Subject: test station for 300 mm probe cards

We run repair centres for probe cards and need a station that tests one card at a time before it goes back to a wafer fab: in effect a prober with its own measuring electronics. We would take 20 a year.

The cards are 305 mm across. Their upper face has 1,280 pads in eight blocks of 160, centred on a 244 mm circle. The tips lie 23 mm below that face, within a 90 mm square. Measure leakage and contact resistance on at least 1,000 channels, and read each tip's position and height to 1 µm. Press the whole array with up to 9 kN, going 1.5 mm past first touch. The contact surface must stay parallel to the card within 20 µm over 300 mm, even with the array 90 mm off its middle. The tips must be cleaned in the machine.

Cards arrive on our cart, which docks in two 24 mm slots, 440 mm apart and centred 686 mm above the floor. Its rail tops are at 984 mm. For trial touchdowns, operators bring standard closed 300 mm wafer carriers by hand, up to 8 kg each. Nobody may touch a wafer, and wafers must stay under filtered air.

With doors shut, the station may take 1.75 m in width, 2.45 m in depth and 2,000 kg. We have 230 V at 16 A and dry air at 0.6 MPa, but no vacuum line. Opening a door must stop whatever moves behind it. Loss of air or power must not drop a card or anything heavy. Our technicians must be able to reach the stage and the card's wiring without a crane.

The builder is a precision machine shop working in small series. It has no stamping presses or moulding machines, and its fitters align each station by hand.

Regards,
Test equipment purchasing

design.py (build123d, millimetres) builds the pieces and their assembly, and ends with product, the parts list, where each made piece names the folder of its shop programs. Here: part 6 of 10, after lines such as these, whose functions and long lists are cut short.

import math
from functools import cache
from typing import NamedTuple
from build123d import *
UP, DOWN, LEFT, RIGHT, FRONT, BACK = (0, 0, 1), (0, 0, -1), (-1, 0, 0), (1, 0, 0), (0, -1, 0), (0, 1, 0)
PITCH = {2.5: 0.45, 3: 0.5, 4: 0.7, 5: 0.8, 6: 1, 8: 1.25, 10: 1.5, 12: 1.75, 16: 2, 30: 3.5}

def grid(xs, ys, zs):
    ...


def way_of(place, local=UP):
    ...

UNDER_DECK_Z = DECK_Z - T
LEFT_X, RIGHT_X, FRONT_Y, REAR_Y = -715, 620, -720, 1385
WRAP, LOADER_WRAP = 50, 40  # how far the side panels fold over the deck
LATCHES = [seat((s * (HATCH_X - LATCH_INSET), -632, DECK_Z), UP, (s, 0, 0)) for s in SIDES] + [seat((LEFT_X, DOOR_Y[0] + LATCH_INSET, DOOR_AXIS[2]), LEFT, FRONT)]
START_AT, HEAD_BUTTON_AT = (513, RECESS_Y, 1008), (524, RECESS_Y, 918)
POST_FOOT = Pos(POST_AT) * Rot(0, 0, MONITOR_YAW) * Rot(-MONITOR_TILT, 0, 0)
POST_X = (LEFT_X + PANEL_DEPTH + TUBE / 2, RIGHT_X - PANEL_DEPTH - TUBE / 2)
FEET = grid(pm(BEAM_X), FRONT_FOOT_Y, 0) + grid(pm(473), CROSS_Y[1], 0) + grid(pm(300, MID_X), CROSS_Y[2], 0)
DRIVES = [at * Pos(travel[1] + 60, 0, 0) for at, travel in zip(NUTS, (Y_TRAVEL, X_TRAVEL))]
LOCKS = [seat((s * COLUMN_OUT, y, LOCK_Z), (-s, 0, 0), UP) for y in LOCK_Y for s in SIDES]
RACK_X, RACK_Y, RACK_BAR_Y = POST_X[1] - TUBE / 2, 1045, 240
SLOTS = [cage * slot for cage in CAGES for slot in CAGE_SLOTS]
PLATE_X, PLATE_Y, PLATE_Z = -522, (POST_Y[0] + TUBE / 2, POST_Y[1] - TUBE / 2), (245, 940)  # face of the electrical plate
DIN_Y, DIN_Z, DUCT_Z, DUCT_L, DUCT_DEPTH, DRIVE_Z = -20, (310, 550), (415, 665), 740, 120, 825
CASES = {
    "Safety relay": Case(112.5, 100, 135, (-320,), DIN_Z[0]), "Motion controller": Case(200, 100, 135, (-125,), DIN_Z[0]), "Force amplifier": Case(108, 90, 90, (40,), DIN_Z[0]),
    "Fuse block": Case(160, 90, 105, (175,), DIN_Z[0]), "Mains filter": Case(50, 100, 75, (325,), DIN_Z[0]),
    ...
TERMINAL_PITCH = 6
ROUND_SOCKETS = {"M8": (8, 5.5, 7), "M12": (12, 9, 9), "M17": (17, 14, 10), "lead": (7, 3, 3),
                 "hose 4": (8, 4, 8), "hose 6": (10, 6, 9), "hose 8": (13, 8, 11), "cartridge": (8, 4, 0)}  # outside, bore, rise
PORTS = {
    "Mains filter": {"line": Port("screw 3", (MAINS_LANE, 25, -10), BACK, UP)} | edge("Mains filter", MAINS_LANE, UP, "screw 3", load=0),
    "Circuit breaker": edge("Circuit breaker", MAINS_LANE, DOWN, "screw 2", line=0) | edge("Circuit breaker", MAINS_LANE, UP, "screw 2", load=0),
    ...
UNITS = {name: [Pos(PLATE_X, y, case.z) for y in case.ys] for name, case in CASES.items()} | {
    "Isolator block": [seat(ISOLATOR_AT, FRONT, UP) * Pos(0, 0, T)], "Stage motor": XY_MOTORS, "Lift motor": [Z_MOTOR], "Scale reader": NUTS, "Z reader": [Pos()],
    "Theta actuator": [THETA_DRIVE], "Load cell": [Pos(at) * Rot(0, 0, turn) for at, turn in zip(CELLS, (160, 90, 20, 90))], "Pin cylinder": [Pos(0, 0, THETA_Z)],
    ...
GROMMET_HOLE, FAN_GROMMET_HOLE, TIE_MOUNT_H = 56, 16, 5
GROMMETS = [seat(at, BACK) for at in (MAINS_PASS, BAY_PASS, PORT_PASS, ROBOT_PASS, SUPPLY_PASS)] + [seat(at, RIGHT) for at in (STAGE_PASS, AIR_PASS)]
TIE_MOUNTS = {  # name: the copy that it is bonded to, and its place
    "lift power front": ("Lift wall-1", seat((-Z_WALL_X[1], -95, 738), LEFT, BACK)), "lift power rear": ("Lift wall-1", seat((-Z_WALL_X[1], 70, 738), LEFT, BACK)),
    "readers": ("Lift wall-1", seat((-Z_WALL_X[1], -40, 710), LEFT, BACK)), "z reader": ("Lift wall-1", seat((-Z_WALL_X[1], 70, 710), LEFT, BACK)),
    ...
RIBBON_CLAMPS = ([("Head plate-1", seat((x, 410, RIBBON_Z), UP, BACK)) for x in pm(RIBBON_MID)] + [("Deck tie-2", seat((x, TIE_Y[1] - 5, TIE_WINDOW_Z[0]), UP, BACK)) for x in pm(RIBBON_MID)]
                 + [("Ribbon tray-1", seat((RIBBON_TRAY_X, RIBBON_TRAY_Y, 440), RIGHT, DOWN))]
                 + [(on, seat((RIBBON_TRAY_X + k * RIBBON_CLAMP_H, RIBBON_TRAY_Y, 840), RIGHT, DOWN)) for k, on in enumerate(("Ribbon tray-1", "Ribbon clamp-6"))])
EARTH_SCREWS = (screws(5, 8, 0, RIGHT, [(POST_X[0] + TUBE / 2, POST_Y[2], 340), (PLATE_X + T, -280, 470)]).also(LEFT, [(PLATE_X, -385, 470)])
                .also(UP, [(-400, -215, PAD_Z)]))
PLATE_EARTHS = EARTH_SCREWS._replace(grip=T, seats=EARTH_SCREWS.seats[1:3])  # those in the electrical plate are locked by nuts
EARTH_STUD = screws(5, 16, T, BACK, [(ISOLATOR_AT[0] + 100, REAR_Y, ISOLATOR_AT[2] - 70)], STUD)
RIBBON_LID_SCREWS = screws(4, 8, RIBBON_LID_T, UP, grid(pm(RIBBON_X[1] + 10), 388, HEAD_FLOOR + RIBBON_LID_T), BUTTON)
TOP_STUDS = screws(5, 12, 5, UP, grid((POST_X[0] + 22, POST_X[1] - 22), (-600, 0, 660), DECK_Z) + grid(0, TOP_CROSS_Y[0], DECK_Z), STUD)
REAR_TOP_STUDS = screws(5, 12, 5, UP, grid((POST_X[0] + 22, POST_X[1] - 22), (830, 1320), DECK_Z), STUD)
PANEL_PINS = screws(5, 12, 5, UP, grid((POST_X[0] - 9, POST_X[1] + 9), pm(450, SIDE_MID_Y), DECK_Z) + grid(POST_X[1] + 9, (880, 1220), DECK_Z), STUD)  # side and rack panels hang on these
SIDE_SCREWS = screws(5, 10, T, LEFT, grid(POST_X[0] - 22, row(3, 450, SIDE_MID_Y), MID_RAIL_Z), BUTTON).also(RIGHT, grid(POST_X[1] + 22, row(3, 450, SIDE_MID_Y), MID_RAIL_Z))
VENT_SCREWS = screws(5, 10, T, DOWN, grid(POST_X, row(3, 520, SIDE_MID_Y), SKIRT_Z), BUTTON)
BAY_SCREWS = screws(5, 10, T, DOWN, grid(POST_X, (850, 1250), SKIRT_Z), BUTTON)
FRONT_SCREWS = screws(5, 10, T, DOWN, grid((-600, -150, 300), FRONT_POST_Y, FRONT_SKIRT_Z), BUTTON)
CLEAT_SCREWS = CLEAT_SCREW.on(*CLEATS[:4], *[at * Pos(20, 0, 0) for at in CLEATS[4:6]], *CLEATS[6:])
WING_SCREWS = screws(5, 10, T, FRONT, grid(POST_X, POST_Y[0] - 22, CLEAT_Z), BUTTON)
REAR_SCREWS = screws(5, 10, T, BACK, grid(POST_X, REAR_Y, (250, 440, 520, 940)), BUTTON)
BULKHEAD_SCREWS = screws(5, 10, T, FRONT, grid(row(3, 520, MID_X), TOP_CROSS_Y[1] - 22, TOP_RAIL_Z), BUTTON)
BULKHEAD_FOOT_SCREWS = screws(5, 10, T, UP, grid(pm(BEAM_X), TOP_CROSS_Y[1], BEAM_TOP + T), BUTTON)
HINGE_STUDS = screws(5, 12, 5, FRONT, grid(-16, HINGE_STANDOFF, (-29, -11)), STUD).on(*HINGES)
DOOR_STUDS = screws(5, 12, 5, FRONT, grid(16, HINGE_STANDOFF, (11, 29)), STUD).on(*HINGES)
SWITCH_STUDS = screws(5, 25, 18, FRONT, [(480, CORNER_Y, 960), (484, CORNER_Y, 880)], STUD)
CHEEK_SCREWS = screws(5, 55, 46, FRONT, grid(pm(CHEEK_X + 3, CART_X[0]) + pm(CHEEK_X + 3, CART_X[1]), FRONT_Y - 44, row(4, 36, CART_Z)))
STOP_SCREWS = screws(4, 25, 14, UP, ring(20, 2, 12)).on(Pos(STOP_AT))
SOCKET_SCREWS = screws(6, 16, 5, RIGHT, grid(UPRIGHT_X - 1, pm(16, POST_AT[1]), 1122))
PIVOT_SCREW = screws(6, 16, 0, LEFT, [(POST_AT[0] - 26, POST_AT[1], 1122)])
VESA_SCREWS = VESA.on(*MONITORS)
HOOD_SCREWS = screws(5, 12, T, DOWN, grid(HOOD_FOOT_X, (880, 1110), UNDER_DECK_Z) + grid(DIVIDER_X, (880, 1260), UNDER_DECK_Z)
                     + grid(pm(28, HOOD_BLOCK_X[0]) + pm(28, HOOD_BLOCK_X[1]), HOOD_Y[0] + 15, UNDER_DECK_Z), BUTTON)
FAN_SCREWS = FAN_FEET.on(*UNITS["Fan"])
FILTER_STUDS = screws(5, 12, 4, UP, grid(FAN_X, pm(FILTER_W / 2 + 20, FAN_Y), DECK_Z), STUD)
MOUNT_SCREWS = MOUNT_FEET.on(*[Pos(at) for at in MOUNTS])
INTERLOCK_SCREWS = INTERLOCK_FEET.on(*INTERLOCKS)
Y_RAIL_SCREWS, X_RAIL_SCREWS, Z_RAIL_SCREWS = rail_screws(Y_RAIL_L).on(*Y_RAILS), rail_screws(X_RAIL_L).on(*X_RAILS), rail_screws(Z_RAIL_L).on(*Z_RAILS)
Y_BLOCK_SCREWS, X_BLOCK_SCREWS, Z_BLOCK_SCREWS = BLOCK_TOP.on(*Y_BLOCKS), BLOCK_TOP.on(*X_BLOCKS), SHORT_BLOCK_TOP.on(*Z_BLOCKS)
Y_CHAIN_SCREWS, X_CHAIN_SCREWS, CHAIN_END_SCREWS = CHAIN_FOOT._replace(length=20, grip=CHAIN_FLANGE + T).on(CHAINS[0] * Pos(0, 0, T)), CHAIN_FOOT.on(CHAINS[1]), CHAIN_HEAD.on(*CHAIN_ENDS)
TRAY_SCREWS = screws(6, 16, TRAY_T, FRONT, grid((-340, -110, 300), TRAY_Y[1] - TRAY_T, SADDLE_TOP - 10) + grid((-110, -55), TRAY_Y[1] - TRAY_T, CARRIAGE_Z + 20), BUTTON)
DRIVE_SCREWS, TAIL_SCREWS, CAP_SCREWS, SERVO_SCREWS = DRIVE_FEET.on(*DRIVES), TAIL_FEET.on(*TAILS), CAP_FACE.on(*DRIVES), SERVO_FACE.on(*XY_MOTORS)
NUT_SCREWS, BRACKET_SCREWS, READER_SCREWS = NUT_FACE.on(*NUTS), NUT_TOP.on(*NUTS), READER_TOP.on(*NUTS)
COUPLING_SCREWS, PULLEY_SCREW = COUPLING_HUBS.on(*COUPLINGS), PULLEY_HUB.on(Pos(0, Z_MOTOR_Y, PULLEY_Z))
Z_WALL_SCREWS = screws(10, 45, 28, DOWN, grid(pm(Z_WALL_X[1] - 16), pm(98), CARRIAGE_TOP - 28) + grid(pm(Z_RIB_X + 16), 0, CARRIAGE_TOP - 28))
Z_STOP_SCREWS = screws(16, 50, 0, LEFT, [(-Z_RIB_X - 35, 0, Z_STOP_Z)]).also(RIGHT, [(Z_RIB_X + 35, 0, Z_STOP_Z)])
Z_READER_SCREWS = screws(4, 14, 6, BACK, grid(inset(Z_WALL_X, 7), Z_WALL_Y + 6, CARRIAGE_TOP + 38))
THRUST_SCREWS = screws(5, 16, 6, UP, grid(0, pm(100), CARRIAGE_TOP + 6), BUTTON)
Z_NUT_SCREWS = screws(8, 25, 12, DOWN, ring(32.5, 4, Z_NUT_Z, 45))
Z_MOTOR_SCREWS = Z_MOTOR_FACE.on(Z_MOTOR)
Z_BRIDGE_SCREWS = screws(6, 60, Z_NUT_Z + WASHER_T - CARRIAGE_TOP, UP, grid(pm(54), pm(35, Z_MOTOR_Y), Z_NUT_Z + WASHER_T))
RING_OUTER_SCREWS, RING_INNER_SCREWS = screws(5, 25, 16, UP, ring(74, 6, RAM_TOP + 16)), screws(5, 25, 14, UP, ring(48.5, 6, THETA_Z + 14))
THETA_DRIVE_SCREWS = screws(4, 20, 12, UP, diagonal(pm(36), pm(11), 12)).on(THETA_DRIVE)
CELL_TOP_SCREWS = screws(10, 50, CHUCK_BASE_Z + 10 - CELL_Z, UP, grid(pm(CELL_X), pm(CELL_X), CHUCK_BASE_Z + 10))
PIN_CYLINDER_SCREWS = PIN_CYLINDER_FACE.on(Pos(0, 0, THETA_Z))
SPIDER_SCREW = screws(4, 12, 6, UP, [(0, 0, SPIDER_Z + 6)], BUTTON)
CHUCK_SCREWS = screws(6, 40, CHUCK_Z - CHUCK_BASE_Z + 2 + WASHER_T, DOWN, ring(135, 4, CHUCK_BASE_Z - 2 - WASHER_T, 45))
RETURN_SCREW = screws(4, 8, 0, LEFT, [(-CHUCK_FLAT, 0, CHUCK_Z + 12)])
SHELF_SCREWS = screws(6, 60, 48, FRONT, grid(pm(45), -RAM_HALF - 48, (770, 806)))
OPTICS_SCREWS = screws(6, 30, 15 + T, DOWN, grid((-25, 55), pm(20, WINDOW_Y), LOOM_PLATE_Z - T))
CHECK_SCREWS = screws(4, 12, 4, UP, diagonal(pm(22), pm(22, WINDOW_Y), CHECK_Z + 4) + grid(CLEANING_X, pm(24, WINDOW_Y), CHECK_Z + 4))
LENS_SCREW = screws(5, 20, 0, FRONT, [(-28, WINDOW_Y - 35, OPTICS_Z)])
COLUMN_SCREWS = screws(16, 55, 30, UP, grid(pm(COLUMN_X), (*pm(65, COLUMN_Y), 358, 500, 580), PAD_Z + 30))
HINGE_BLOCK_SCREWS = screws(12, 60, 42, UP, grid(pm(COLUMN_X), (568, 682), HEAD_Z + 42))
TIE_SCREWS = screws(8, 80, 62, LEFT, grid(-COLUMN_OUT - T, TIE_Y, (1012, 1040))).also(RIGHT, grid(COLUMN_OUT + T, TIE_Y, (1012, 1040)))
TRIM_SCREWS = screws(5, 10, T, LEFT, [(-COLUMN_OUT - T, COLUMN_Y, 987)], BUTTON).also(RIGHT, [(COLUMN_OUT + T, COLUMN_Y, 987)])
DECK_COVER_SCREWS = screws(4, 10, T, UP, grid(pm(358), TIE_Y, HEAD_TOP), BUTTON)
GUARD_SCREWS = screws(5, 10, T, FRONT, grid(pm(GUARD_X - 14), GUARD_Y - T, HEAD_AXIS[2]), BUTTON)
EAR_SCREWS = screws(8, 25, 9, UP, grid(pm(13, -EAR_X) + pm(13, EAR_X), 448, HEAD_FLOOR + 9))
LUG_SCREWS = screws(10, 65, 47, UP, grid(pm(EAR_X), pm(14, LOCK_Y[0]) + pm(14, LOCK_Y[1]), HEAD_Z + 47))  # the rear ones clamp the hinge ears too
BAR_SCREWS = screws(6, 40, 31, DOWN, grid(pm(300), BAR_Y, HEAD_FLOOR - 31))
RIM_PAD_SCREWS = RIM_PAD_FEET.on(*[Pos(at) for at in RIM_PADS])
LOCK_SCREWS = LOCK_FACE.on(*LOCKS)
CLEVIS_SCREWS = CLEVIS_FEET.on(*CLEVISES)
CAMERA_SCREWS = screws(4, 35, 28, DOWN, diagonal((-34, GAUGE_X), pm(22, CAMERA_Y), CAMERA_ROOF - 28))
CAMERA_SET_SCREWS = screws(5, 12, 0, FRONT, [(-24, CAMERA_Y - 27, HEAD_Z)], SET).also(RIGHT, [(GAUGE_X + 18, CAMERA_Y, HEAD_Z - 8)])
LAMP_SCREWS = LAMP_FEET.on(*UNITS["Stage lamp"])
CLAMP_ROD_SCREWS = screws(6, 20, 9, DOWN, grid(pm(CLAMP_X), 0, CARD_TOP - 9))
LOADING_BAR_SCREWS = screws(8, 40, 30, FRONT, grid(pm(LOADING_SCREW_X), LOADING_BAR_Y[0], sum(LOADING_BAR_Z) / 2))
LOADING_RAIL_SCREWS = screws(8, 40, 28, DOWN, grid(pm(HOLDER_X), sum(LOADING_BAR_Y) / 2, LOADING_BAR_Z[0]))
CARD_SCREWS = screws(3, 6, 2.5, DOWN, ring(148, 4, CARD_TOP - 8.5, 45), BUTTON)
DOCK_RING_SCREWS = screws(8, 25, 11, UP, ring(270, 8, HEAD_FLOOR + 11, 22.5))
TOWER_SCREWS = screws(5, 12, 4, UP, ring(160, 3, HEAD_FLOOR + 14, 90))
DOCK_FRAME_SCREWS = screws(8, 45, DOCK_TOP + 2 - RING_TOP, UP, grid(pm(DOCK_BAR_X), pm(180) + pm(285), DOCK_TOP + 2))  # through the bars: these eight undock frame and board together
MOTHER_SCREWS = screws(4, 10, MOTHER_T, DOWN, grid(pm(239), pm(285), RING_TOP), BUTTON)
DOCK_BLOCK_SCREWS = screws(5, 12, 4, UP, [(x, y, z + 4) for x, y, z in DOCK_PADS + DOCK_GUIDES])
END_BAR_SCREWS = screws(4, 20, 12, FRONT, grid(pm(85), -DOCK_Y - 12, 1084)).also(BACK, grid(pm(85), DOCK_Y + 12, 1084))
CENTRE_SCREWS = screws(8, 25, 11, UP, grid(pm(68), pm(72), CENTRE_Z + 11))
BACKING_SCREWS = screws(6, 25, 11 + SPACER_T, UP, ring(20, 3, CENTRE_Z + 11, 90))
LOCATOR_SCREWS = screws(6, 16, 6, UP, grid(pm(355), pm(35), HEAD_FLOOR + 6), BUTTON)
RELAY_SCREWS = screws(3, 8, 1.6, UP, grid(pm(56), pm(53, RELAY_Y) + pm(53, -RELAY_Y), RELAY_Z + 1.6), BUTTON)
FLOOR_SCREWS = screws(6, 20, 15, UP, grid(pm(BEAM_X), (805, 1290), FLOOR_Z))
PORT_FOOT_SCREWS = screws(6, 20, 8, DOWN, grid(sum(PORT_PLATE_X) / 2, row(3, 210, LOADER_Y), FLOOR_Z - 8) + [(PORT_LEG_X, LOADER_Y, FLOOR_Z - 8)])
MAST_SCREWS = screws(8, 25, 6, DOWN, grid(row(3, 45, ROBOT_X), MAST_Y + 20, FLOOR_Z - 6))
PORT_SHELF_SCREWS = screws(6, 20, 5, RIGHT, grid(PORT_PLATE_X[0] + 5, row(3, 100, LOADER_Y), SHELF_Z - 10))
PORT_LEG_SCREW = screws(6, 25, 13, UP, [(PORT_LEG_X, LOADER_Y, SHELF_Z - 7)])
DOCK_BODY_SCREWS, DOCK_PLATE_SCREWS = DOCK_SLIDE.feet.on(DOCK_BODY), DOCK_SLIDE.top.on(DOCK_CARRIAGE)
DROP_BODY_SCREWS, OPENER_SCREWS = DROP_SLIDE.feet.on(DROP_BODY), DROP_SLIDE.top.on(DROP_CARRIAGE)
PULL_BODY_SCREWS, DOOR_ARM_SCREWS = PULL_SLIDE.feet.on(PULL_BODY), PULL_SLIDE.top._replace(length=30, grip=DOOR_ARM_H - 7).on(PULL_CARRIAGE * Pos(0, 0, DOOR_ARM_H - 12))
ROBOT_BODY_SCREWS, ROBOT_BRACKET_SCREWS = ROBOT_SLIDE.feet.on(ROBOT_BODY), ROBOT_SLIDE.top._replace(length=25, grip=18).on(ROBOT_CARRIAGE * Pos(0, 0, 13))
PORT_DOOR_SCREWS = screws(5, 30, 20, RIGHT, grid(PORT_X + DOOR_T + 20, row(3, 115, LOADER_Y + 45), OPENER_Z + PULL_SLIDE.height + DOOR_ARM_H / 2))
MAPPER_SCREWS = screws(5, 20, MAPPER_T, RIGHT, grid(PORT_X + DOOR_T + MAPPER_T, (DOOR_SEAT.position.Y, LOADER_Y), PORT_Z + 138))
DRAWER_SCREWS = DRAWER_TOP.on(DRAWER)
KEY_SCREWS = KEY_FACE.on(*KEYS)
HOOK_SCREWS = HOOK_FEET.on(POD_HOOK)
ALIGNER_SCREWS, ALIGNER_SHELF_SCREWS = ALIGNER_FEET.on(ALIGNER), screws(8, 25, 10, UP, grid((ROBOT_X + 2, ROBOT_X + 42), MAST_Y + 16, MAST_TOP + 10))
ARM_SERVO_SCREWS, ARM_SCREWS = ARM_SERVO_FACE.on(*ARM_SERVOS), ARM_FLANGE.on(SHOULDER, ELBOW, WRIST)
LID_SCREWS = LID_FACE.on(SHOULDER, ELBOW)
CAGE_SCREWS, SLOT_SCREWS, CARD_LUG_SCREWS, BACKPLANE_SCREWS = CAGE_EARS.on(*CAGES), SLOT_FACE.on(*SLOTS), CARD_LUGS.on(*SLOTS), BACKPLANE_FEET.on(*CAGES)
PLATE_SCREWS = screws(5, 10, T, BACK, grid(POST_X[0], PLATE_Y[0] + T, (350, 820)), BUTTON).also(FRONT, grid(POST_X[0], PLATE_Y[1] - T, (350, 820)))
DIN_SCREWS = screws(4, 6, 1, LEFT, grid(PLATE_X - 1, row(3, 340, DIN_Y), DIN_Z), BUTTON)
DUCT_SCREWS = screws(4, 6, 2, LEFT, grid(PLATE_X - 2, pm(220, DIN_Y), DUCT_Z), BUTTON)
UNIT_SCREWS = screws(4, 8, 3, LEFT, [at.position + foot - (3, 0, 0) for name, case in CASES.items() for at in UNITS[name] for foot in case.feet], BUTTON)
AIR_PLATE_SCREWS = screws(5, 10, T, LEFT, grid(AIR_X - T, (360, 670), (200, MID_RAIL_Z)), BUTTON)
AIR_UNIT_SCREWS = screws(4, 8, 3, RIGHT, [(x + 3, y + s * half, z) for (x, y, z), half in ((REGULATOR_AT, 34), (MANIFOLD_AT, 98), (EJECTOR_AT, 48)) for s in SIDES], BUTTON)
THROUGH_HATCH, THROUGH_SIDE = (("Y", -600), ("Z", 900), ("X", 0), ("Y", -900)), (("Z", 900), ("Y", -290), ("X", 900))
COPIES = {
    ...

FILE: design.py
    "Rear panel screw": 8, "Bulkhead screw": 3, "Bulkhead foot screw": 2, "Cheek screw": 16, "Stop base screw": 2, "Upright screw": 3, "Socket screw": 2,
    "Monitor screw": 8, "Hood screw": 10, "Fan screw": 4, "Air mount": 4, "Y rail": 2, "X rail": 2, "Z rail": 4, "Guide block": 8, "Lift block": 8, "Drive housing": 2, "Bearing cap": 2,
    "Tail housing": 2, "Fixed bearing outer": 2, "Fixed bearing inner": 2, "Tail bearing outer": 2, "Tail bearing inner": 2, "Lock nut": 2, "Coupling": 2,
    "Stage motor": 2, "Stage motor shaft": 2, "Nut bracket": 2, "Buffer": 4, "Scale reader": 2, "Lift wall": 2, "Load cell": 4, "Insulating bush": 4, "Chuck washer": 4,
    "Lift pin": 3, "Post collar": 2, "Contact post": 2, "Mount screw": 8, "Y rail screw": 24, "X rail screw": 18, "Z rail screw": 8, "Y block screw": 16,
    "X block screw": 16, "Z block screw": 16, "Housing screw": 8, "Tail screw": 4, "Cap screw": 8, "Stage motor screw": 8, "Coupling screw": 4, "Ball nut screw": 8,
    "Bracket screw": 8, "Reader screw": 4, "Lift spacer": 2, "Wall screw": 6, "Lift stop screw": 2, "Z reader screw": 2, "Thrust cap screw": 2, "Z nut screw": 4,
    "Lift motor screw": 4, "Bridge screw": 4, "Outer ring screw": 6, "Inner ring screw": 6, "Theta actuator screw": 2, "Cell shim": 4, "Cell top screw": 4,
    "Pin cylinder screw": 2, "Chuck screw": 4, "Shelf screw": 4, "Optics screw": 4, "Check plate screw": 4, "Front column": 2, "Rear pillar": 2, "Hinge block": 2,
    "Hinge bush": 2, "Hinge pin": 2, "Hinge ear": 2, "Deck tie": 2, "Rim pad": 4, "Lug cap": 2, "Lock lug": 4, "Lock bolt": 4, "Lock cylinder": 4, "Lock rod": 4,
    "Clevis": 4, "Clevis pin": 4, "Head actuator": 2, "Head actuator rod": 2, "Clamp post": 4, "Clamp spring": 4, "Clamp cylinder": 2, "Clamp rod": 2,
    "Spring pin block": 8, "Guide pin": 2, "Guard screw": 2, "Dock locator": 2, "Channel connector": 36, "Dock leg": 4, "Dock post": 6, "Dock bar": 4, "Dock end bar": 2, "Dock pad": 4, "Dock guide": 2,
    "Relay board": 2, "Column screw": 10, "Hinge block screw": 4, "Tie screw": 8, "Trim screw": 2, "Deck cover screw": 4, "Ear screw": 4, "Lug screw": 8, "Bar screw": 4,
    "Rim pad screw": 8, "Lock screw": 8, "Clevis screw": 8, "Clamp rod screw": 2, "Card screw": 4, "Dock ring screw": 8, "Tower screw": 3, "Dock frame screw": 8,
    "Motherboard screw": 4, "Dock pad screw": 6, "End bar screw": 4, "Centre screw": 4, "Backing screw": 3, "Locator screw": 4, "Relay board screw": 8, "Kinematic pin": 3,
    "Door pin": 2, "Key actuator": 2, "Latch key": 2, "Arm servo": 3, "Arm servo flange": 3, "Robot link": 2, "Card cage": 2, "Backplane": 2, "Switch card": 19, "Card plug": 39,
    "Card panel": 20, "DIN rail": 2, "Wire duct": 2, "Circuit breaker": 2, "Contactor": 2, "Power supply": 2, "Servo drive": 3,
    "Interlock switch": 3, "Interlock magnet": 3, "Floor screw": 4, "Port foot screw": 4, "Mast screw": 3, "Port shelf screw": 3, "Dock slide screw": 4,
    "Carrier plate screw": 4, "Drop slide screw": 4, "Opener screw": 4, "Pull slide screw": 4, "Door arm screw": 4, "Port door screw": 3, "Key actuator screw": 4,
    "Robot lift screw": 4, "Robot bracket screw": 4, "Arm servo screw": 12, "Arm screw": 12, "Cage screw": 8, "Card panel screw": 40, "Card lug screw": 40,
    "Backplane screw": 18, "Plate screw": 4, "DIN rail screw": 6, "Duct screw": 4, "Unit screw": 14, "Air plate screw": 4, "Air unit screw": 6, "Interlock screw": 6,
    "Dowel": 21, "Bridge washer": 4, "Prism": 2, "Y chain screw": 2, "X chain screw": 2, "Chain end screw": 4, "Tray screw": 5, "Grease nipple": 2,
    "Lock bush": 4, "Clevis clip": 4, "Camera block screw": 2, "Camera set screw": 2, "Lamp screw": 2, "Chain end": 2, "Link lid": 2, "Wafer pad": 3, "Lid screw": 4,
    "Grommet": len(GROMMETS), "Fan grommet": 2, "Tie mount": len(TIE_MOUNTS), "Ribbon clamp": len(RIBBON_CLAMPS), "Ribbon lid screw": 2, "Earth screw": 4, "Earth nut": 2, "Duct lid": 2,
    "Mapper screw": 2, "Drawer screw": 4, "Door hinge base": 2, "Door hinge leaf": 2, "Column shim": 2, "Pillar shim": 2, "Loading rail": 2, "Loading bar screw": 2, "Loading rail screw": 2,
    "Side edge": 2, "Hook screw": 2, "Aligner screw": 2, "Aligner shelf screw": 2}
USES = {  # standard parts that serve in several places, in the order of their copies
    "Rail screw": ("Y rail screw", "X rail screw", "Z rail screw"),
    "Block screw": ("Y block screw", "X block screw", "Z block screw"),
    "Cover screw": ("Side panel screw", "Vent panel screw", "Bay panel screw", "Front panel screw", "Cleat screw", "Wing screw", "Rear panel screw", "Bulkhead screw",
                    "Bulkhead foot screw", "Guard screw", "Trim screw", "Rim pad screw", "Plate screw", "Air plate screw"),
    "Slide screw": ("Dock slide screw", "Drop slide screw", "Pull slide screw", "Robot lift screw", "Robot bracket screw"),
    "Slide table screw": ("Drawer screw", "Opener screw", "Carrier plate screw"),
    "Loading screw": ("Loading bar screw", "Loading rail screw"),
    "Screw M8x25": ("Z nut screw", "Ear screw", "Clevis screw", "Dock ring screw", "Centre screw", "Aligner shelf screw", "Mast screw"),
    "Screw M6x20": ("Clamp rod screw", "Floor screw", "Port foot screw", "Port shelf screw"),
    "Screw M5x20": ("Ball nut screw", "Y chain screw", "Mapper screw", "Aligner screw"),
    "Screw M5x30": ("Door arm screw", "Port door screw"),
    "Screw M4x12": ("Monitor screw", "Check plate screw", "Lamp screw", "Arm servo screw"),
    "Button screw M4x10": ("Fan screw", "Deck cover screw", "Motherboard screw"),
    "Button screw M4x8": ("Ribbon lid screw", "Unit screw", "Air unit screw"),
    "Cover stud": ("Top stud", "Bay top stud", "Panel stud", "Hinge stud", "Door stud", "Filter stud"),
    "Washer nut": ("Top nut", "Bay top nut"),
    "Cover nut": ("Hinge nut", "Door nut", "Pocket nut", "Filter nut", "Service nut")}


def numbered(name):
    """The copies of one name, by their numbers in that use."""
    use, _, numbers = name.partition("-")
    first, _, last = numbers.partition("..")
    piece, uses = next((item for item in USES.items() if use in item[1]), (use, (use,)))
    earlier = sum(COPIES[other] for other in uses[:uses.index(use)])
    return {k: f"{piece}-{earlier + k}" for k in range(int(first or 1), int(last or first or COPIES.get(use, 1)) + 1)}


def each(*names):
    """Copies by name: "Pin" gives all of them, "Pin-2" one, "Pin-2..4" a run."""
    return [copy for name in names for copy in numbered(name).values()]


def made(folder, material, finish, threads=(), **words):
    return {"folder": folder, "material": material, "finish": finish, **({"threads": threads} if threads else {}), **words}


def bought(name, finish, grams, threads=(), **words):
    return {"bought": name, "finish": finish, "grams": grams, **({"threads": threads} if threads else {}), **words}


def thread(male, d, start, end, pitch=None, way=UP, at=(0, 0, 0)):
    return {"male": male, "d": d, "pitch": pitch or PITCH[d], "from": Vector(at) + Vector(way) * start, "to": Vector(at) + Vector(way) * end}


def tapped(*joints):
    """The tapped holes of a bought unit."""
    return [{"male": False, "d": j.m, "pitch": PITCH[j.m], "from": (at * Pos(0, 0, -j.grip)).position, "to": (at * Pos(0, 0, -j.length - PITCH[j.m])).position}
            for j in joints for at in j.seats]


def joined(how, *pairs):
    """Joins between two runs of copies: one to one, or several of the first to each of the second."""
    runs = [(each(first), each(second)) for first, second in pairs]
    return [[copy, others[k * len(others) // len(copies)], how] for copies, others in runs for k, copy in enumerate(copies)]


def joint(name, kind, on, moves, at, axis, span=None, **words):
    return {"name": name, "type": kind, "on": on, "moves": moves, "at": at, "axis": axis, **({"range": span} if span else {}), **words}


def stops(name, ends, first, second):
    return [{"joint": name, "at": end, "between": [first, second]} for end in ends]


def drive(name, case, output, rated, peak, speed, **words):
    return {"joint": name, "by": [case, output], "rated": rated, "peak": peak, "speed": speed, **words}


def first(*names):
    return [{"put": each(*names)}]


def put(names, way, travel):
    """names: one or several, parted by commas; @ marks a group."""
    return [{"put": [names] if names[0] == "@" else each(*names.split(", ")), "from": way, "travel": travel}]


def led(names, *moves):
    return [{"put": [names] if names[0] == "@" else each(*names.split(", ")), "path": moves}]


def screw_in(name, screwed, side=1):
    """One step for each way that these screws come from; side -1 for studs and their nuts."""
    ways = {}
    for k, copy in numbered(name).items():
        way = way_of(screwed.seats[k - 1]) * side
        ways.setdefault(tuple(round(v, 6) for v in way), []).append(copy)
    return [{"put": copies, "from": way, "travel": screwed.length + 2 if side > 0 else 45} for way, copies in ways.items()]


def via(start, *stations):
    """The moves from start through stations (axis, coordinate)."""
    here, moves = dict(zip("XYZ", start)), []
    for axis, value in stations:
        moves.append(tuple((value - here[axis]) * (axis == other) for other in "XYZ"))
        here[axis] = value
    return moves


def reach_in(name, screwed, *stations):
    """Screws that are brought in one by one through an opening."""
    steps = []
    for k, copy in numbered(name).items():
        at = screwed.seats[k - 1]
        out = way_of(at) * (screwed.length + 2)
        steps += led(copy, out, *via(at.position + out, *stations))
    return steps


def one_by_one(steps):
    return [{**step, "put": [copy]} for step in steps for copy in step["put"]]


def group(name, *steps):
    return [{"group": name, "steps": sum(steps, [])}]


def mounts_on(host):
    return [copy for copy, (on, _) in zip(each("Tie mount"), TIE_MOUNTS.values()) if on == host]


def bond_mounts(*hosts):
    return [{"put": [copy], "from": way_of(at), "travel": 10} for copy, (on, at) in zip(each("Tie mount"), TIE_MOUNTS.values()) if on in hosts]


def frame_order():
    return group(
        "frame", first("Cross beam-2"), put("Stage beam", FRONT, 50), put("Bay beam", BACK, 50), put("Cross beam-1", FRONT, 50), put("Cross beam-3", BACK, 50),
        put("Foot beam", FRONT, 50), put("Foot block", DOWN, 50), put("Mount pad", UP, 50), put("Side sill-1", LEFT, 50), put("Side sill-2", RIGHT, 50),
        put("Sill tie", FRONT, 50), put("Front sill", FRONT, 50), put("Floor pan", UP, 50), put("Front post, Side post, Rear post", UP, 50), put("Cart rail", FRONT, 60), put("Cart pad", FRONT, 50),
        put("Mid rail-1", LEFT, 60), put("Mid rail-2", RIGHT, 60), put("Rack bar", UP, 900), put("Left top rail, Right top rail", UP, 60),
        put("Front cross rail, Bay cross rail", UP, 60), put("Hatch tie, Monitor pad", UP, 60),
        *[group(f"foot {k}", first(f"Foot stud-{k}"), put(f"Foot nut-{k}", UP, 60)) + put(f"@foot {k}", DOWN, 60) for k in range(1, len(FEET) + 1)],
    ) + first("Foot plate") + put("@frame", UP, 50)


def electrics_order():
    units = ", ".join(name for name, case in CASES.items() if case.z in DIN_Z)
    return sum([
        group("bulkhead", first("Bulkhead"), put("Ribbon tray", BACK, 20), put("Ribbon clamp-5..6", RIGHT, 200), put("Ribbon clamp-7", RIGHT, 200), put("Grommet-1..5", FRONT, 20)),
        led("@bulkhead", (0, 0, 4), (0, -105, 0), (0, 0, 900)), screw_in("Bulkhead screw", BULKHEAD_SCREWS), screw_in("Bulkhead foot screw", BULKHEAD_FOOT_SCREWS),
        group("electrical plate", first("Electrical plate"), put("DIN rail, Wire duct", LEFT, 170), screw_in("DIN rail screw", DIN_SCREWS), screw_in("Duct screw", DUCT_SCREWS),
              put("Servo drive, Small axis drive, Jack drive, Computer", LEFT, 170), screw_in("Unit screw", UNIT_SCREWS), put(units, LEFT, 170), put("Grommet-6", RIGHT, 20),
              screw_in("Earth screw-2..3", EARTH_SCREWS), screw_in("Earth nut", PLATE_EARTHS, -1)),
        led("@electrical plate", (400, 0, 0), (0, 0, 900)), screw_in("Plate screw", PLATE_SCREWS),
        group("air plate", first("Air plate"), put("Air regulator, Valve manifold, Vacuum ejector", RIGHT, 30), screw_in("Air unit screw", AIR_UNIT_SCREWS), put("Grommet-7", LEFT, 20)),
        led("@air plate", (-20, 0, 0), (0, 0, 36), (-45, 0, 0), (0, 0, 100), (-200, 0, 0), (0, 0, 800)), one_by_one(screw_in("Air plate screw", AIR_PLATE_SCREWS)),
        put("Interlock switch-1", FRONT, 150), put("Interlock switch-2", LEFT, 50), screw_in("Interlock screw-1..4", INTERLOCK_SCREWS), screw_in("Earth screw-1", EARTH_SCREWS)], [])


def axis_order(k, axis, rails):
    """Rails, ball screw, motor, buffers and scale of Y (0) or X (1)."""
    def own(name, count=1):
        return f"{name}-{k * count + 1}..{k * count + count}"
    out = way_of(DRIVES[k], RIGHT)
    return sum([
        put(f"{axis} rail", UP, 60), screw_in(f"{axis} rail screw", rails), put(own("Guide block", 4), -out, 600), put(f"{axis} scale", UP, 60),
        group(f"{axis} drive", first(f"{axis} ball screw", f"{axis} ball nut"), put(own("Nut bracket"), -out, 260), screw_in(own("Ball nut screw", 4), NUT_SCREWS),
              group(f"{axis} cap", first(own("Bearing cap")), put(f"Buffer-{2 * k + 2}", -out, 10)), put(f"@{axis} cap", out, 85),
              put(f"{own('Fixed bearing outer')}, {own('Fixed bearing inner')}", out, 60), put(own("Lock nut"), out, 40),
              put(own("Drive housing"), out, 60), screw_in(own("Cap screw", 4), CAP_SCREWS),
              group(f"{axis} coupling", first(own("Coupling")), screw_in(own("Coupling screw", 2), COUPLING_SCREWS)), put(f"@{axis} coupling", out, 60),
              put(f"{own('Stage motor')}, {own('Stage motor shaft')}", out, 40), screw_in(own("Stage motor screw", 4), SERVO_SCREWS),
              group(f"{axis} tail", first(own("Tail housing")), put(f"Buffer-{2 * k + 1}", out, 10)), put(f"@{axis} tail", -out, 50),
              put(f"{own('Tail bearing outer')}, {own('Tail bearing inner')}", -out, 30)),
        put(f"@{axis} drive", UP, 80), screw_in(own("Housing screw", 4), DRIVE_SCREWS), screw_in(own("Tail screw", 2), TAIL_SCREWS)], [])

def stage_order():
    return sum([
        put("Air mount", UP, 900), screw_in("Mount screw", MOUNT_SCREWS),
        group(
            "stage", first("Base casting"), put("Dowel-1..10", UP, 30), axis_order(0, "Y", Y_RAIL_SCREWS),
            group("saddle", first("Saddle"), put("Dowel-11..12", UP, 30), put("Scale reader-1", DOWN, 20), screw_in("Reader screw-1..2", READER_SCREWS)),
            put("@saddle", UP, 100), screw_in("Y block screw", Y_BLOCK_SCREWS), screw_in("Bracket screw-1..4", BRACKET_SCREWS), axis_order(1, "X", X_RAIL_SCREWS),
            group("carriage", first("Carriage"), put("Scale reader-2", DOWN, 20), screw_in("Reader screw-3..4", READER_SCREWS), put("Dowel-13..16", UP, 30),
                  put("Lift wall", UP, 20), screw_in("Wall screw", Z_WALL_SCREWS), bond_mounts("Lift wall-1")),
            put("@carriage", UP, 100), screw_in("X block screw", X_BLOCK_SCREWS), screw_in("Bracket screw-5..8", BRACKET_SCREWS),
            group("tray", first("Cable tray"), put("Y chain arm", UP, 40)), put("@tray", FRONT, 30), put("X chain arm", FRONT, 30), screw_in("Tray screw", TRAY_SCREWS),
            led("X chain", (60, 0, 0), (0, 0, 200)), put("Y chain", FRONT, 350), led("Chain anchor", (0, 40, 0), (-250, 0, 0)),
            screw_in("X chain screw", X_CHAIN_SCREWS), screw_in("Y chain screw", Y_CHAIN_SCREWS), screw_in("Earth screw-4", EARTH_SCREWS),
            put("Chain end-1", FRONT, 200), put("Chain end-2", RIGHT, 220), screw_in("Chain end screw", CHAIN_END_SCREWS),
            group("ram", first("Ram"), put("Z rail-1..2", LEFT, 20), put("Z rail-3..4", RIGHT, 20), screw_in("Z rail screw", Z_RAIL_SCREWS), put("Lift block", UP, 150),
                  put("Z ball screw, Z ball nut", DOWN, 130), screw_in("Z nut screw", Z_NUT_SCREWS), led("Pulley key", (6, 0, 0), (0, 0, -80)),
                  group("lift pulley", first("Lift pulley"), put("Lift belt", UP, 40)), put("@lift pulley", DOWN, 90),
                  put("Thrust cap", DOWN, 60), put("Thrust bearing outer, Thrust bearing inner", DOWN, 50), put("Thrust lock nut", DOWN, 20)),
            put("@ram", UP, 200), screw_in("Thrust cap screw", THRUST_SCREWS), put("Lift spacer", UP, 130), screw_in("Z block screw", Z_BLOCK_SCREWS), screw_in("Lift stop screw", Z_STOP_SCREWS),
            put("Z scale", BACK, 40), put("Z reader", BACK, 40), screw_in("Z reader screw", Z_READER_SCREWS),
            group("lift motor", first("Lift motor", "Lift motor shaft"), put("Motor pulley", DOWN, 50), screw_in("Pulley screw", PULLEY_SCREW),
                  put("Motor bridge", DOWN, 50), screw_in("Lift motor screw", Z_MOTOR_SCREWS)),
            put("@lift motor", UP, 160), put("Bridge washer", UP, 20), screw_in("Bridge screw", Z_BRIDGE_SCREWS),
            group("optics", first("Optics housing"), put("Prism-1", UP, 70), put("Microscope lens-1", LEFT, 40), screw_in("Lens screw", LENS_SCREW), put("Tip camera", LEFT, 20),
                  put("Check plate, Cleaning block", UP, 20), screw_in("Check plate screw", CHECK_SCREWS), put("Window, Post collar, Cleaning film", UP, 20), put("Contact post", UP, 20),
                  put("Optics shelf", DOWN, 20), put("Loom plate", DOWN, 70), screw_in("Optics screw", OPTICS_SCREWS),
                  put("Theta actuator, Theta slider", BACK, 90), screw_in("Theta actuator screw", THETA_DRIVE_SCREWS)),
            put("@optics", FRONT, 200), screw_in("Shelf screw", SHELF_SCREWS), put("Lift nipple", FRONT, 100),
            put("Theta ring outer, Theta ring inner", UP, 140), screw_in("Outer ring screw", RING_OUTER_SCREWS),
            group("theta plate", first("Theta plate"), put("Pin cylinder, Pin cylinder rod", DOWN, 40), screw_in("Pin cylinder screw", PIN_CYLINDER_SCREWS)),
            put("@theta plate", UP, 150), screw_in("Inner ring screw", RING_INNER_SCREWS), put("Theta plunger", RIGHT, 14),
            put("Pin spider", UP, 90), screw_in("Spider screw", SPIDER_SCREW), put("Lift pin", UP, 90),
            put("Load cell", UP, 90), put("Cell shim", UP, 90), put("Chuck base", UP, 80), screw_in("Cell top screw", CELL_TOP_SCREWS), put("Chuck insulator", UP, 60), put("Chuck", UP, 50),
            one_by_one(put("Insulating bush", DOWN, 22) + put("Chuck washer", DOWN, 22) + screw_in("Chuck screw", CHUCK_SCREWS)), put("Vacuum fitting", RIGHT, 30),
            screw_in("Return screw", RETURN_SCREW),
            put("Column shim, Pillar shim", UP, 30), put("Front column, Rear pillar, Clevis-1..2", UP, 60),
            one_by_one(screw_in("Column screw", COLUMN_SCREWS)), screw_in("Clevis screw-1..4", CLEVIS_SCREWS),
            put("Dowel-17..20", UP, 30), put("Interlock switch-3", BACK, 40), screw_in("Interlock screw-5..6", INTERLOCK_SCREWS), bond_mounts("Rear pillar-1", "Rear pillar-2"))], [])


def head_order():
    def lock(k):
        inward = way_of(LOCKS[k - 1])
        return sum([group(f"lock {k}", first(f"Lock cylinder-{k}", f"Lock rod-{k}"), put(f"Lock bolt-{k}", inward, 20)), put(f"@lock {k}", -inward, 95),
                    screw_in(f"Lock screw-{2 * k - 1}..{2 * k}", LOCK_SCREWS)], [])

    def side(k, way):
        return sum([lock(k), lock(k + 2), led(f"Head actuator-{k}, Head actuator rod-{k}", (0, -120, 0), (0, 0, -12), Vector(way) * 120),
                    put(f"Clevis pin-{k}, Clevis pin-{k + 2}", way, 65), put(f"Clevis clip-{k}, Clevis clip-{k + 2}", FRONT, 25)], [])

    def hinge(k, way):
        return group(f"hinge {k}", first(f"Hinge block-{k}"), put(f"Hinge bush-{k}", -Vector(way), 40)) + put(f"@hinge {k}", way, 62)
    return sum([
        group(
            "head", first("Head plate"), put("Hinge ear, Lug cap, Front bar, Rear bar, Rim pad", UP, 70), screw_in("Ear screw", EAR_SCREWS), screw_in("Rim pad screw", RIM_PAD_SCREWS),
            put("Hinge pin-1", LEFT, 110), put("Hinge pin-2", RIGHT, 110), screw_in("Bar screw", BAR_SCREWS), put("Lock lug, Clevis-3..4, Interlock magnet-3", DOWN, 30),
            put("Lock bush-1, Lock bush-3, Grease nipple-2", LEFT, 35), put("Lock bush-2, Lock bush-4, Grease nipple-1", RIGHT, 35),
            group("wafer camera", first("Camera block"), put("Prism-2, Height gauge", DOWN, 40), put("Wafer lens", LEFT, 40), put("Wafer camera", LEFT, 20),
                  screw_in("Camera set screw", CAMERA_SET_SCREWS)),
            put("@wafer camera", DOWN, 40), screw_in("Camera block screw", CAMERA_SCREWS),
            screw_in("Lug screw", LUG_SCREWS), screw_in("Clevis screw-5..8", CLEVIS_SCREWS), put("Clamp cylinder, Clamp rod", UP, 70), put("Clamp spring", UP, 70),
            group("card", first("Card holder"), put("Probe card", UP, 30), screw_in("Card screw", CARD_SCREWS), put("Card carrier", BACK, 420)),
            put("@card", DOWN, 90), screw_in("Clamp rod screw", CLAMP_ROD_SCREWS), put("Clamp post", UP, 80),
            group("tower", first("Pin tower"), put("Guide pin", DOWN, 70)), put("@tower", UP, 70), put("Spring pin block", UP, 70),
            put("Dock ring", UP, 40), screw_in("Dock ring screw", DOCK_RING_SCREWS), screw_in("Tower screw", TOWER_SCREWS), put("Dock locator", UP, 30), screw_in("Locator screw", LOCATOR_SCREWS),
            hinge(1, LEFT), hinge(2, RIGHT), group("guard", first("Deck tie-1"), put("Hinge guard", FRONT, 20), screw_in("Guard screw", GUARD_SCREWS)), put("@guard", BACK, 270),
            put("Deck tie-2, Left deck trim, Right deck trim", UP, 100), screw_in("Tie screw", TIE_SCREWS), put("Side edge", UP, 20),
            put("Stage lamp", DOWN, 20), screw_in("Lamp screw", LAMP_SCREWS), bond_mounts("Head plate-1"), put("Ribbon clamp-1..2", UP, 60), put("Ribbon clamp-3..4", BACK, 40)),
        group("prober", [{"put": ["@stage"]}], put("@head", UP, 200), screw_in("Hinge block screw", HINGE_BLOCK_SCREWS), screw_in("Trim screw", TRIM_SCREWS), side(1, LEFT), side(2, RIGHT)),
        put("@prober", UP, 800),
        put("Loading bar", UP, 140), screw_in("Loading bar screw", LOADING_BAR_SCREWS), put("Loading rail", FRONT, 280), screw_in("Loading rail screw", LOADING_RAIL_SCREWS),
        put("Deck cover, Ribbon lid", UP, 50), screw_in("Deck cover screw", DECK_COVER_SCREWS), screw_in("Ribbon lid screw", RIBBON_LID_SCREWS),
        group("dock", first("Motherboard"), put("Channel connector", UP, 20), put("Dock frame", UP, 40), screw_in("Motherboard screw", MOTHER_SCREWS),
              put("Dock leg, Dock post", DOWN, 30), put("Dock end bar-1", FRONT, 20), put("Dock end bar-2", BACK, 20), screw_in("End bar screw", END_BAR_SCREWS)),
        put("@dock", UP, 30), put("Dock bar", UP, 30), screw_in("Dock frame screw", DOCK_FRAME_SCREWS),
        group("centre block", first("Centre block"), put("Backing shim", DOWN, 20), put("Backing post", DOWN, 20), screw_in("Backing screw", BACKING_SCREWS)),
        put("@centre block", UP, 110), screw_in("Centre screw", CENTRE_SCREWS), put("Relay board", UP, 40), screw_in("Relay board screw", RELAY_SCREWS),
        put("Dock pad, Dock guide", UP, 30), screw_in("Dock pad screw", DOCK_BLOCK_SCREWS)], [])


def loader_order():
    def arm_stage(k, link):
        return sum([group(f"link {k}", first(link), put(f"Arm servo-{k}, Arm servo flange-{k}", DOWN, 70), screw_in(f"Arm servo screw-{4 * k - 3}..{4 * k}", ARM_SERVO_SCREWS)),
                    put(f"@link {k}", UP if k > 1 else FRONT, 30)], [])
    return sum([
        group("port", first("Port plate"), put("Port shelf", LEFT, 20), screw_in("Port shelf screw", PORT_SHELF_SCREWS), put("Port leg", DOWN, 20), screw_in("Port leg screw", PORT_LEG_SCREW),
              put("Dock slide, Dock slide table", UP, 450), screw_in("Dock slide screw", DOCK_BODY_SCREWS),
              put("Hook actuator, Pod hook", UP, 450), screw_in("Hook screw", HOOK_SCREWS),
              put("Pod sensor, Dowel-21", RIGHT, 20), put("Drop slide, Drop slide table", RIGHT, 20), screw_in("Drop slide screw", DROP_BODY_SCREWS),
              put("Opener bracket", RIGHT, 20), screw_in("Opener screw", OPENER_SCREWS), put("Pull slide, Pull slide table", UP, 230), screw_in("Pull slide screw", PULL_BODY_SCREWS),
              group("port door", first("Port door"), put("Door pin", LEFT, 20), put("Key actuator, Latch key", RIGHT, 40), screw_in("Key actuator screw", KEY_SCREWS),
                    put("Mapper bracket", RIGHT, 20), screw_in("Mapper screw", MAPPER_SCREWS), put("Mapping sensor", RIGHT, 20),
                    put("Door arm", RIGHT, 30), screw_in("Port door screw", PORT_DOOR_SCREWS)),
              put("@port door", RIGHT, 200), screw_in("Door arm screw", DOOR_ARM_SCREWS), bond_mounts("Port plate-1", "Opener bracket-1")),
        group("robot", first("Robot mast"), put("Robot lift, Robot lift table", FRONT, 20), screw_in("Robot lift screw", ROBOT_BODY_SCREWS),
              arm_stage(1, "Robot bracket"), screw_in("Robot bracket screw", ROBOT_BRACKET_SCREWS), arm_stage(2, "Robot link-1"), screw_in("Arm screw-1..4", ARM_SCREWS),
              put("Link lid-1", UP, 20), screw_in("Lid screw-1..2", LID_SCREWS),
              arm_stage(3, "Robot link-2"), screw_in("Arm screw-5..8", ARM_SCREWS), put("Link lid-2", UP, 20), screw_in("Lid screw-3..4", LID_SCREWS),
              put("Blade", UP, 20), put("Blade washer, Wafer pad", UP, 20), screw_in("Arm screw-9..12", ARM_SCREWS), bond_mounts("Robot mast-1", "Robot bracket-1"),
              group("aligner", first("Aligner shelf"), put("Aligner, Aligner spindle", UP, 20), screw_in("Aligner screw", ALIGNER_SCREWS)),
              put("@aligner", UP, 150), screw_in("Aligner shelf screw", ALIGNER_SHELF_SCREWS)),
        group("loader", first("Loader floor"), put("@port", UP, 20), screw_in("Port foot screw", PORT_FOOT_SCREWS), put("@robot", UP, 800), screw_in("Mast screw", MAST_SCREWS)),
        put("@loader", BACK, 650), screw_in("Floor screw", FLOOR_SCREWS),
        *[group(f"cage {k}", first(f"Card cage-{k}"), put(f"Backplane-{k}", LEFT, 20), screw_in(f"Backplane screw-{9 * k - 8}..{9 * k}", BACKPLANE_SCREWS)) + put(f"@cage {k}", RIGHT, 240)
          for k in (1, 2)],
        screw_in("Cage screw", CAGE_SCREWS),
        led("Drawer base, Drawer middle, Drawer table", (0, 0, 5), (-500, 0, 0)), screw_in("Drawer screw", DOCK_PLATE_SCREWS),
        led("Carrier plate", (0, 0, 5), (-500, 0, 0)), screw_in("Carrier plate screw", DRAWER_SCREWS), put("Kinematic pin", UP, 30),
        *[group(f"plug-in {k}", first(card), put(f"Card plug-{k}" + f", Card plug-{k + len(SLOTS) - 1}" * (k > 1), BACK, 20), put(f"Card panel-{k}", RIGHT, 30),
                screw_in(f"Card lug screw-{2 * k - 1}..{2 * k}", CARD_LUG_SCREWS)) + put(f"@plug-in {k}", RIGHT, 220)
          for k, card in enumerate(each("Meter card", "Switch card"), 1)],
        screw_in("Card panel screw", SLOT_SCREWS)], [])


def cover_order():
    def panel(name, cleats, inward, *more):
        return group(name.lower(), first(name), put(f"Cleat-{cleats}", inward, 80), *more)

    def hung(inward, along):
        return Vector(inward) * -2.1, Vector(along) * 4, Vector(inward) * -200
    return sum([
        put("Hatch seal", UP, 20), group("top cover", first("Top cover"), screw_in("Top stud", TOP_STUDS)), put("@top cover", UP, 80), one_by_one(screw_in("Top nut", TOP_STUDS, -1)),
        put("Front edge", UP, 20),
        group("hood", first("Hood"), put("Hood foot-1", LEFT, 20), put("Hood foot-2", RIGHT, 20)),
        group("bay top", first("Bay top cover"), screw_in("Bay top stud", REAR_TOP_STUDS), screw_in("Filter stud", FILTER_STUDS), put("Left fan box, Right fan box", UP, 20), put("Fan grommet", DOWN, 20),
              put("Fan", DOWN, 60), screw_in("Fan screw", FAN_SCREWS), put("Left prefilter, Right prefilter", UP, 20), put("Hood block, Divider", UP, 60), put("@hood", UP, 160),
              screw_in("Hood screw", HOOD_SCREWS), put("HEPA filter", DOWN, 20), put("Filter clamp", DOWN, 60), screw_in("Filter nut", FILTER_STUDS, -1)),
        put("@bay top", UP, 120), one_by_one(screw_in("Bay top nut", REAR_TOP_STUDS, -1)),
        put("Stop flange", UP, 20), put("Stop base", UP, 20), screw_in("Stop base screw", STOP_SCREWS), put("Stop switch, Stop head", UP, 20),
        put("Monitor upright", UP, 20), put("Upright screw", DOWN, 70), put("Monitor socket", LEFT, 30), screw_in("Socket screw", SOCKET_SCREWS),
        group("monitors", first("Monitor pivot"), put("Monitor post", UP, 20), put("Monitor arm", way_of(POST_FOOT, FRONT), 30), put("Monitor", way_of(POST_FOOT, FRONT), 30),
              screw_in("Monitor screw", VESA_SCREWS)),
        put("@monitors", UP, 170), screw_in("Pivot screw", PIVOT_SCREW),
        panel("Corner cover", "5..6", BACK, screw_in("Pocket stud", SWITCH_STUDS), put("Switch pocket", BACK, 30), screw_in("Pocket nut", SWITCH_STUDS, -1)),
        put("@corner cover", FRONT, 260), put("Start button, Head button", FRONT, 60),
        *[led(name, (0, 60, 0), *via(Vector(at) + (0, 60, 0), *THROUGH_HATCH)) for name, at in (("Start button nut", START_AT), ("Head button nut", HEAD_BUTTON_AT))],
        panel("Left corner", "3..4", RIGHT), put("@left corner", LEFT, 90),
        group("wing", first("Wing panel"), put("Wing rim", FRONT, 230)), put("@wing", RIGHT, 90),
        reach_in("Wing screw", WING_SCREWS, *THROUGH_HATCH), reach_in("Cleat screw-3..6", CLEAT_SCREWS, *THROUGH_HATCH),
        panel("Front panel", "1..2", BACK, put("Front rim", BACK, 80), screw_in("Hinge stud-1..4", HINGE_STUDS), put("Hinge base-1..2, Hinge leaf-1..2", UP, 40),
              screw_in("Hinge nut-1..4", HINGE_STUDS, -1)),
        put("@front panel", FRONT, 100), reach_in("Cleat screw-1..2", CLEAT_SCREWS, *THROUGH_HATCH), screw_in("Front panel screw", FRONT_SCREWS),
        put("Cart base", FRONT, 20), put("Cart cheek", FRONT, 20), screw_in("Cheek screw", CHEEK_SCREWS), put("Cart plunger-1", LEFT, 40), put("Cart plunger-2", RIGHT, 40),
        group("hatch", first("Hatch"), screw_in("Door stud-1..4", DOOR_STUDS), put("Interlock magnet-1", DOWN, 20)),
        led("@hatch", *hung(BACK, UP)),
        *[led(copy, (0, 45, 0), *via(at.position + (0, 45, 0), *THROUGH_SIDE)) for copy, at in zip(each("Door nut-1..4"), DOOR_STUDS.seats)],
        *[led(f"Latch case-{k}, Latch bolt-{k}", *via(LATCHES[k - 1].position, *THROUGH_SIDE)) for k in (1, 2)],
        panel("Loader panel", "7..8", RIGHT, screw_in("Hinge stud-5..8", HINGE_STUDS), put("Door hinge base, Door hinge leaf", FRONT, 40), screw_in("Hinge nut-5..8", HINGE_STUDS, -1),
              group("loader door", first("Loader door"), screw_in("Door stud-5..8", DOOR_STUDS), put("Magnet bracket", RIGHT, 20), put("Interlock magnet-2", UP, 20)),
              led("@loader door", *hung(RIGHT, FRONT)), screw_in("Door nut-5..8", DOOR_STUDS, -1), put("Latch case-3, Latch bolt-3", RIGHT, 30)),
        put("@loader panel", LEFT, 100), reach_in("Cleat screw-7..8", CLEAT_SCREWS, ("X", POST_X[0] + 35), ("Y", REAR_Y + 100)),
        group("rack panel", first("Rack panel"), screw_in("Panel stud-5..6", PANEL_PINS)),
        [{"put": ["@rack panel"], "turn": {"at": (RIGHT_X - WRAP + 2, RACK_Y, UNDER_DECK_Z), "axis": FRONT, "angle": 2.5}, "path": [(0, 0, 14), (100, 0, 0)]}],
        screw_in("Bay panel screw", BAY_SCREWS), put("Duct lid", LEFT, 90),
        *[group(f"side panel {k}", first(f"Side panel-{k}"), screw_in(f"Panel stud-{2 * k - 1}..{2 * k}", PANEL_PINS)) + led(f"@side panel {k}", (0, 0, 12), Vector(way) * 70)
          for k, way in ((1, LEFT), (2, RIGHT))],
        screw_in("Side panel screw", SIDE_SCREWS), put("Vent panel-1", LEFT, 90), put("Vent panel-2", RIGHT, 90), screw_in("Vent panel screw", VENT_SCREWS),
        group("service panel", first("Service panel"), screw_in("Service stud", EARTH_STUD), screw_in("Service nut", EARTH_STUD, -1),
              put("Mains isolator, Isolator handle, Mains gland, Air inlet", BACK, 30), put("Isolator block, Gland nut, Inlet nut", FRONT, 30)),
        put("@service panel", BACK, 80), put("Rear panel", BACK, 40), screw_in("Rear panel screw", REAR_SCREWS)], [])


# ---------------------------------------------------------------- harnesses: their words

class End(NamedTuple):
    name: str
    at: tuple
    out: tuple
    words: tuple
    pins: tuple = ()  # nets in the order of the pins, where that is given


class Hold(NamedTuple):
    """at lies on the face that looks out. A tie goes through "slots" or "round" a bar; the other kinds are "tape", "clamp" and a loose "fork"."""
    kind: str
    on: str
    at: tuple
    out: tuple
    along: tuple
    after: str = ""  # the step at which it is closed, if not with its harness


class Slack(NamedTuple):
    """The free length of a run over a joint or onto the floating base. The others are cut to their way."""
    length: float
    words: tuple = ()


class Lead(NamedTuple):
    """A cable or hose of diameter d, or single wires of one size."""
    kind: str
    d: float
    way: list
    nets: tuple = ()
    amps: float = 0


CORE_COLOURS = "brown blue white black grey pink red violet yellow green orange turquoise".split()
PLUG_LENGTHS = {"M8": 30, "M12": 40, "M17": 52, "RJ45": 22, "USB-A": 24, "USB-C": 20, "Micro-Fit": 8, "pluggable": 10, "ferrule": 5, "ring": 11}
TIED, TIE_SPAN = (("cover", "ties"),), 150  # a longer bundle is tied between its holds
NET_COLOURS = {"PE": "green-yellow", "L": "brown", "N": "blue", "+24V": "red", "0V": "black"}


def xyz(v):
    return tuple(round(c, 3) + 0.0 for c in (v.position if isinstance(v, Location) else v))


def loose_end(name, on, by, at, out, **words):
    return End(name, xyz(at), xyz(out), tuple({"on": on, "by": by, "at": xyz(at), "out": xyz(out), **words}.items()))


def end(copy, name="cable", **words):
    unit, _, number = copy.partition("-")
    place, port = UNITS[unit][int(number or 1) - 1], PORTS[unit][name]
    family = port.by.split()[0]
    rise = (ROUND_SOCKETS.get(port.by) or ROUND_SOCKETS.get(family) or (0,))[-1]
    by = {"hose": "fitting", "cartridge": "fitting", "screw": "ferrule"}.get(family, port.by)
    words |= {"row": xyz(way_of(place, port.row))} | {"ferrule": {"pitch": TERMINAL_PITCH}, "lead": {}}.get(by, {"keyed": "label"})
    return loose_end(f"{copy} {name}", f"{unit}-{number or 1}", by, place * Pos(Vector(port.at) + Vector(port.out) * rise), way_of(place, port.out), **words)


def board_end(copy, ref, pins=(), behind=(), **words):
    return End(f"{copy} {ref}", behind, LEFT, tuple({"board": copy, "ref": ref, **words}.items()), pins)


def earth(k, out):
    at = EARTH_SCREWS.seats[k - 1]
    return loose_end(f"earth {k}", f"Earth screw-{k}", "ring M5", at, out, row=xyz(way_of(at)))


def holds(kind, on, out, along, xs, ys, zs, after=""):
    return [Hold(kind, on, at, out, along, after) for at in grid(xs, ys, zs)]


def hold_at(kind, on, place, out=UP):
    return Hold(kind, on, xyz(place), xyz(way_of(place, out)), xyz(way_of(place, RIGHT)))


def fork(at, along):
    return Hold("fork", "", xyz(at), (0, 0, 0), xyz(along))


def mount(name):
    return hold_at("round", f"Tie mount-{list(TIE_MOUNTS).index(name) + 1}", TIE_MOUNTS[name][1] * Pos(0, 0, TIE_MOUNT_H))


def cable(kind, name, cores, amps, *way):
    return Lead(*kind, way, tuple(core if core == "PE" else f"{core} {name}".strip() for core in cores.split()), amps)


def hose(d, *way):
    return Lead(f"PU hose {d}x{HOSE_BORES[d]}", d, way)


def wires(mm2, nets, amps, *way):
    return Lead(f"{mm2} mm2", 0, way, tuple(nets.split(", ")), amps)


def elbow(start, along, finish, onward):
    """Two points that lead a run from one line onto another."""
    gap, along, onward = finish - start, Vector(along), Vector(onward)
    legs = gap.dot(along), gap.dot(onward)
    if abs(along.dot(onward)) > 0.9:
        keep = [math.copysign(min(abs(leg) / 3, 60), leg) for leg in legs]
    else:
        keep = [leg - math.copysign(min(30, abs(legs[0]) / 2, abs(legs[1]) / 2), leg) for leg in legs]
    return [] if gap.cross(along).length < 2 else [start + along * keep[0], finish - onward * keep[1]]


def cut_length(line, radius):
    """Along a line whose corners are rounded as far as its legs allow, with a hundredth to spare."""
    legs = [b - a for a, b in zip(line, line[1:]) if (b - a).length > 0.5]
    length = sum(leg.length for leg in legs)
    for before, after in zip(legs, legs[1:]):
        half = math.radians(before.get_angle(after)) / 2
        if half > 0.01:
            length -= 2 * min(radius * math.tan(half), 0.7 * before.length, 0.7 * after.length) * (1 - half / math.tan(half))
    return math.ceil(1.01 * length)


def duct_round(line):
    """The wire duct in which most of a line lies."""
    spots = [a + (b - a).normalized() * k for a, b in zip(line, line[1:]) for k in range(0, int((b - a).length), 5)]
    for copy, z in zip(each("Wire duct"), DUCT_Z):
        if sum(-DUCT_DEPTH < p.X - PLATE_X < 0 and abs(p.Y - DIN_Y) < DUCT_L / 2 and abs(p.Z - z) < 20 for p in spots) > 0.65 * len(spots):
            return copy
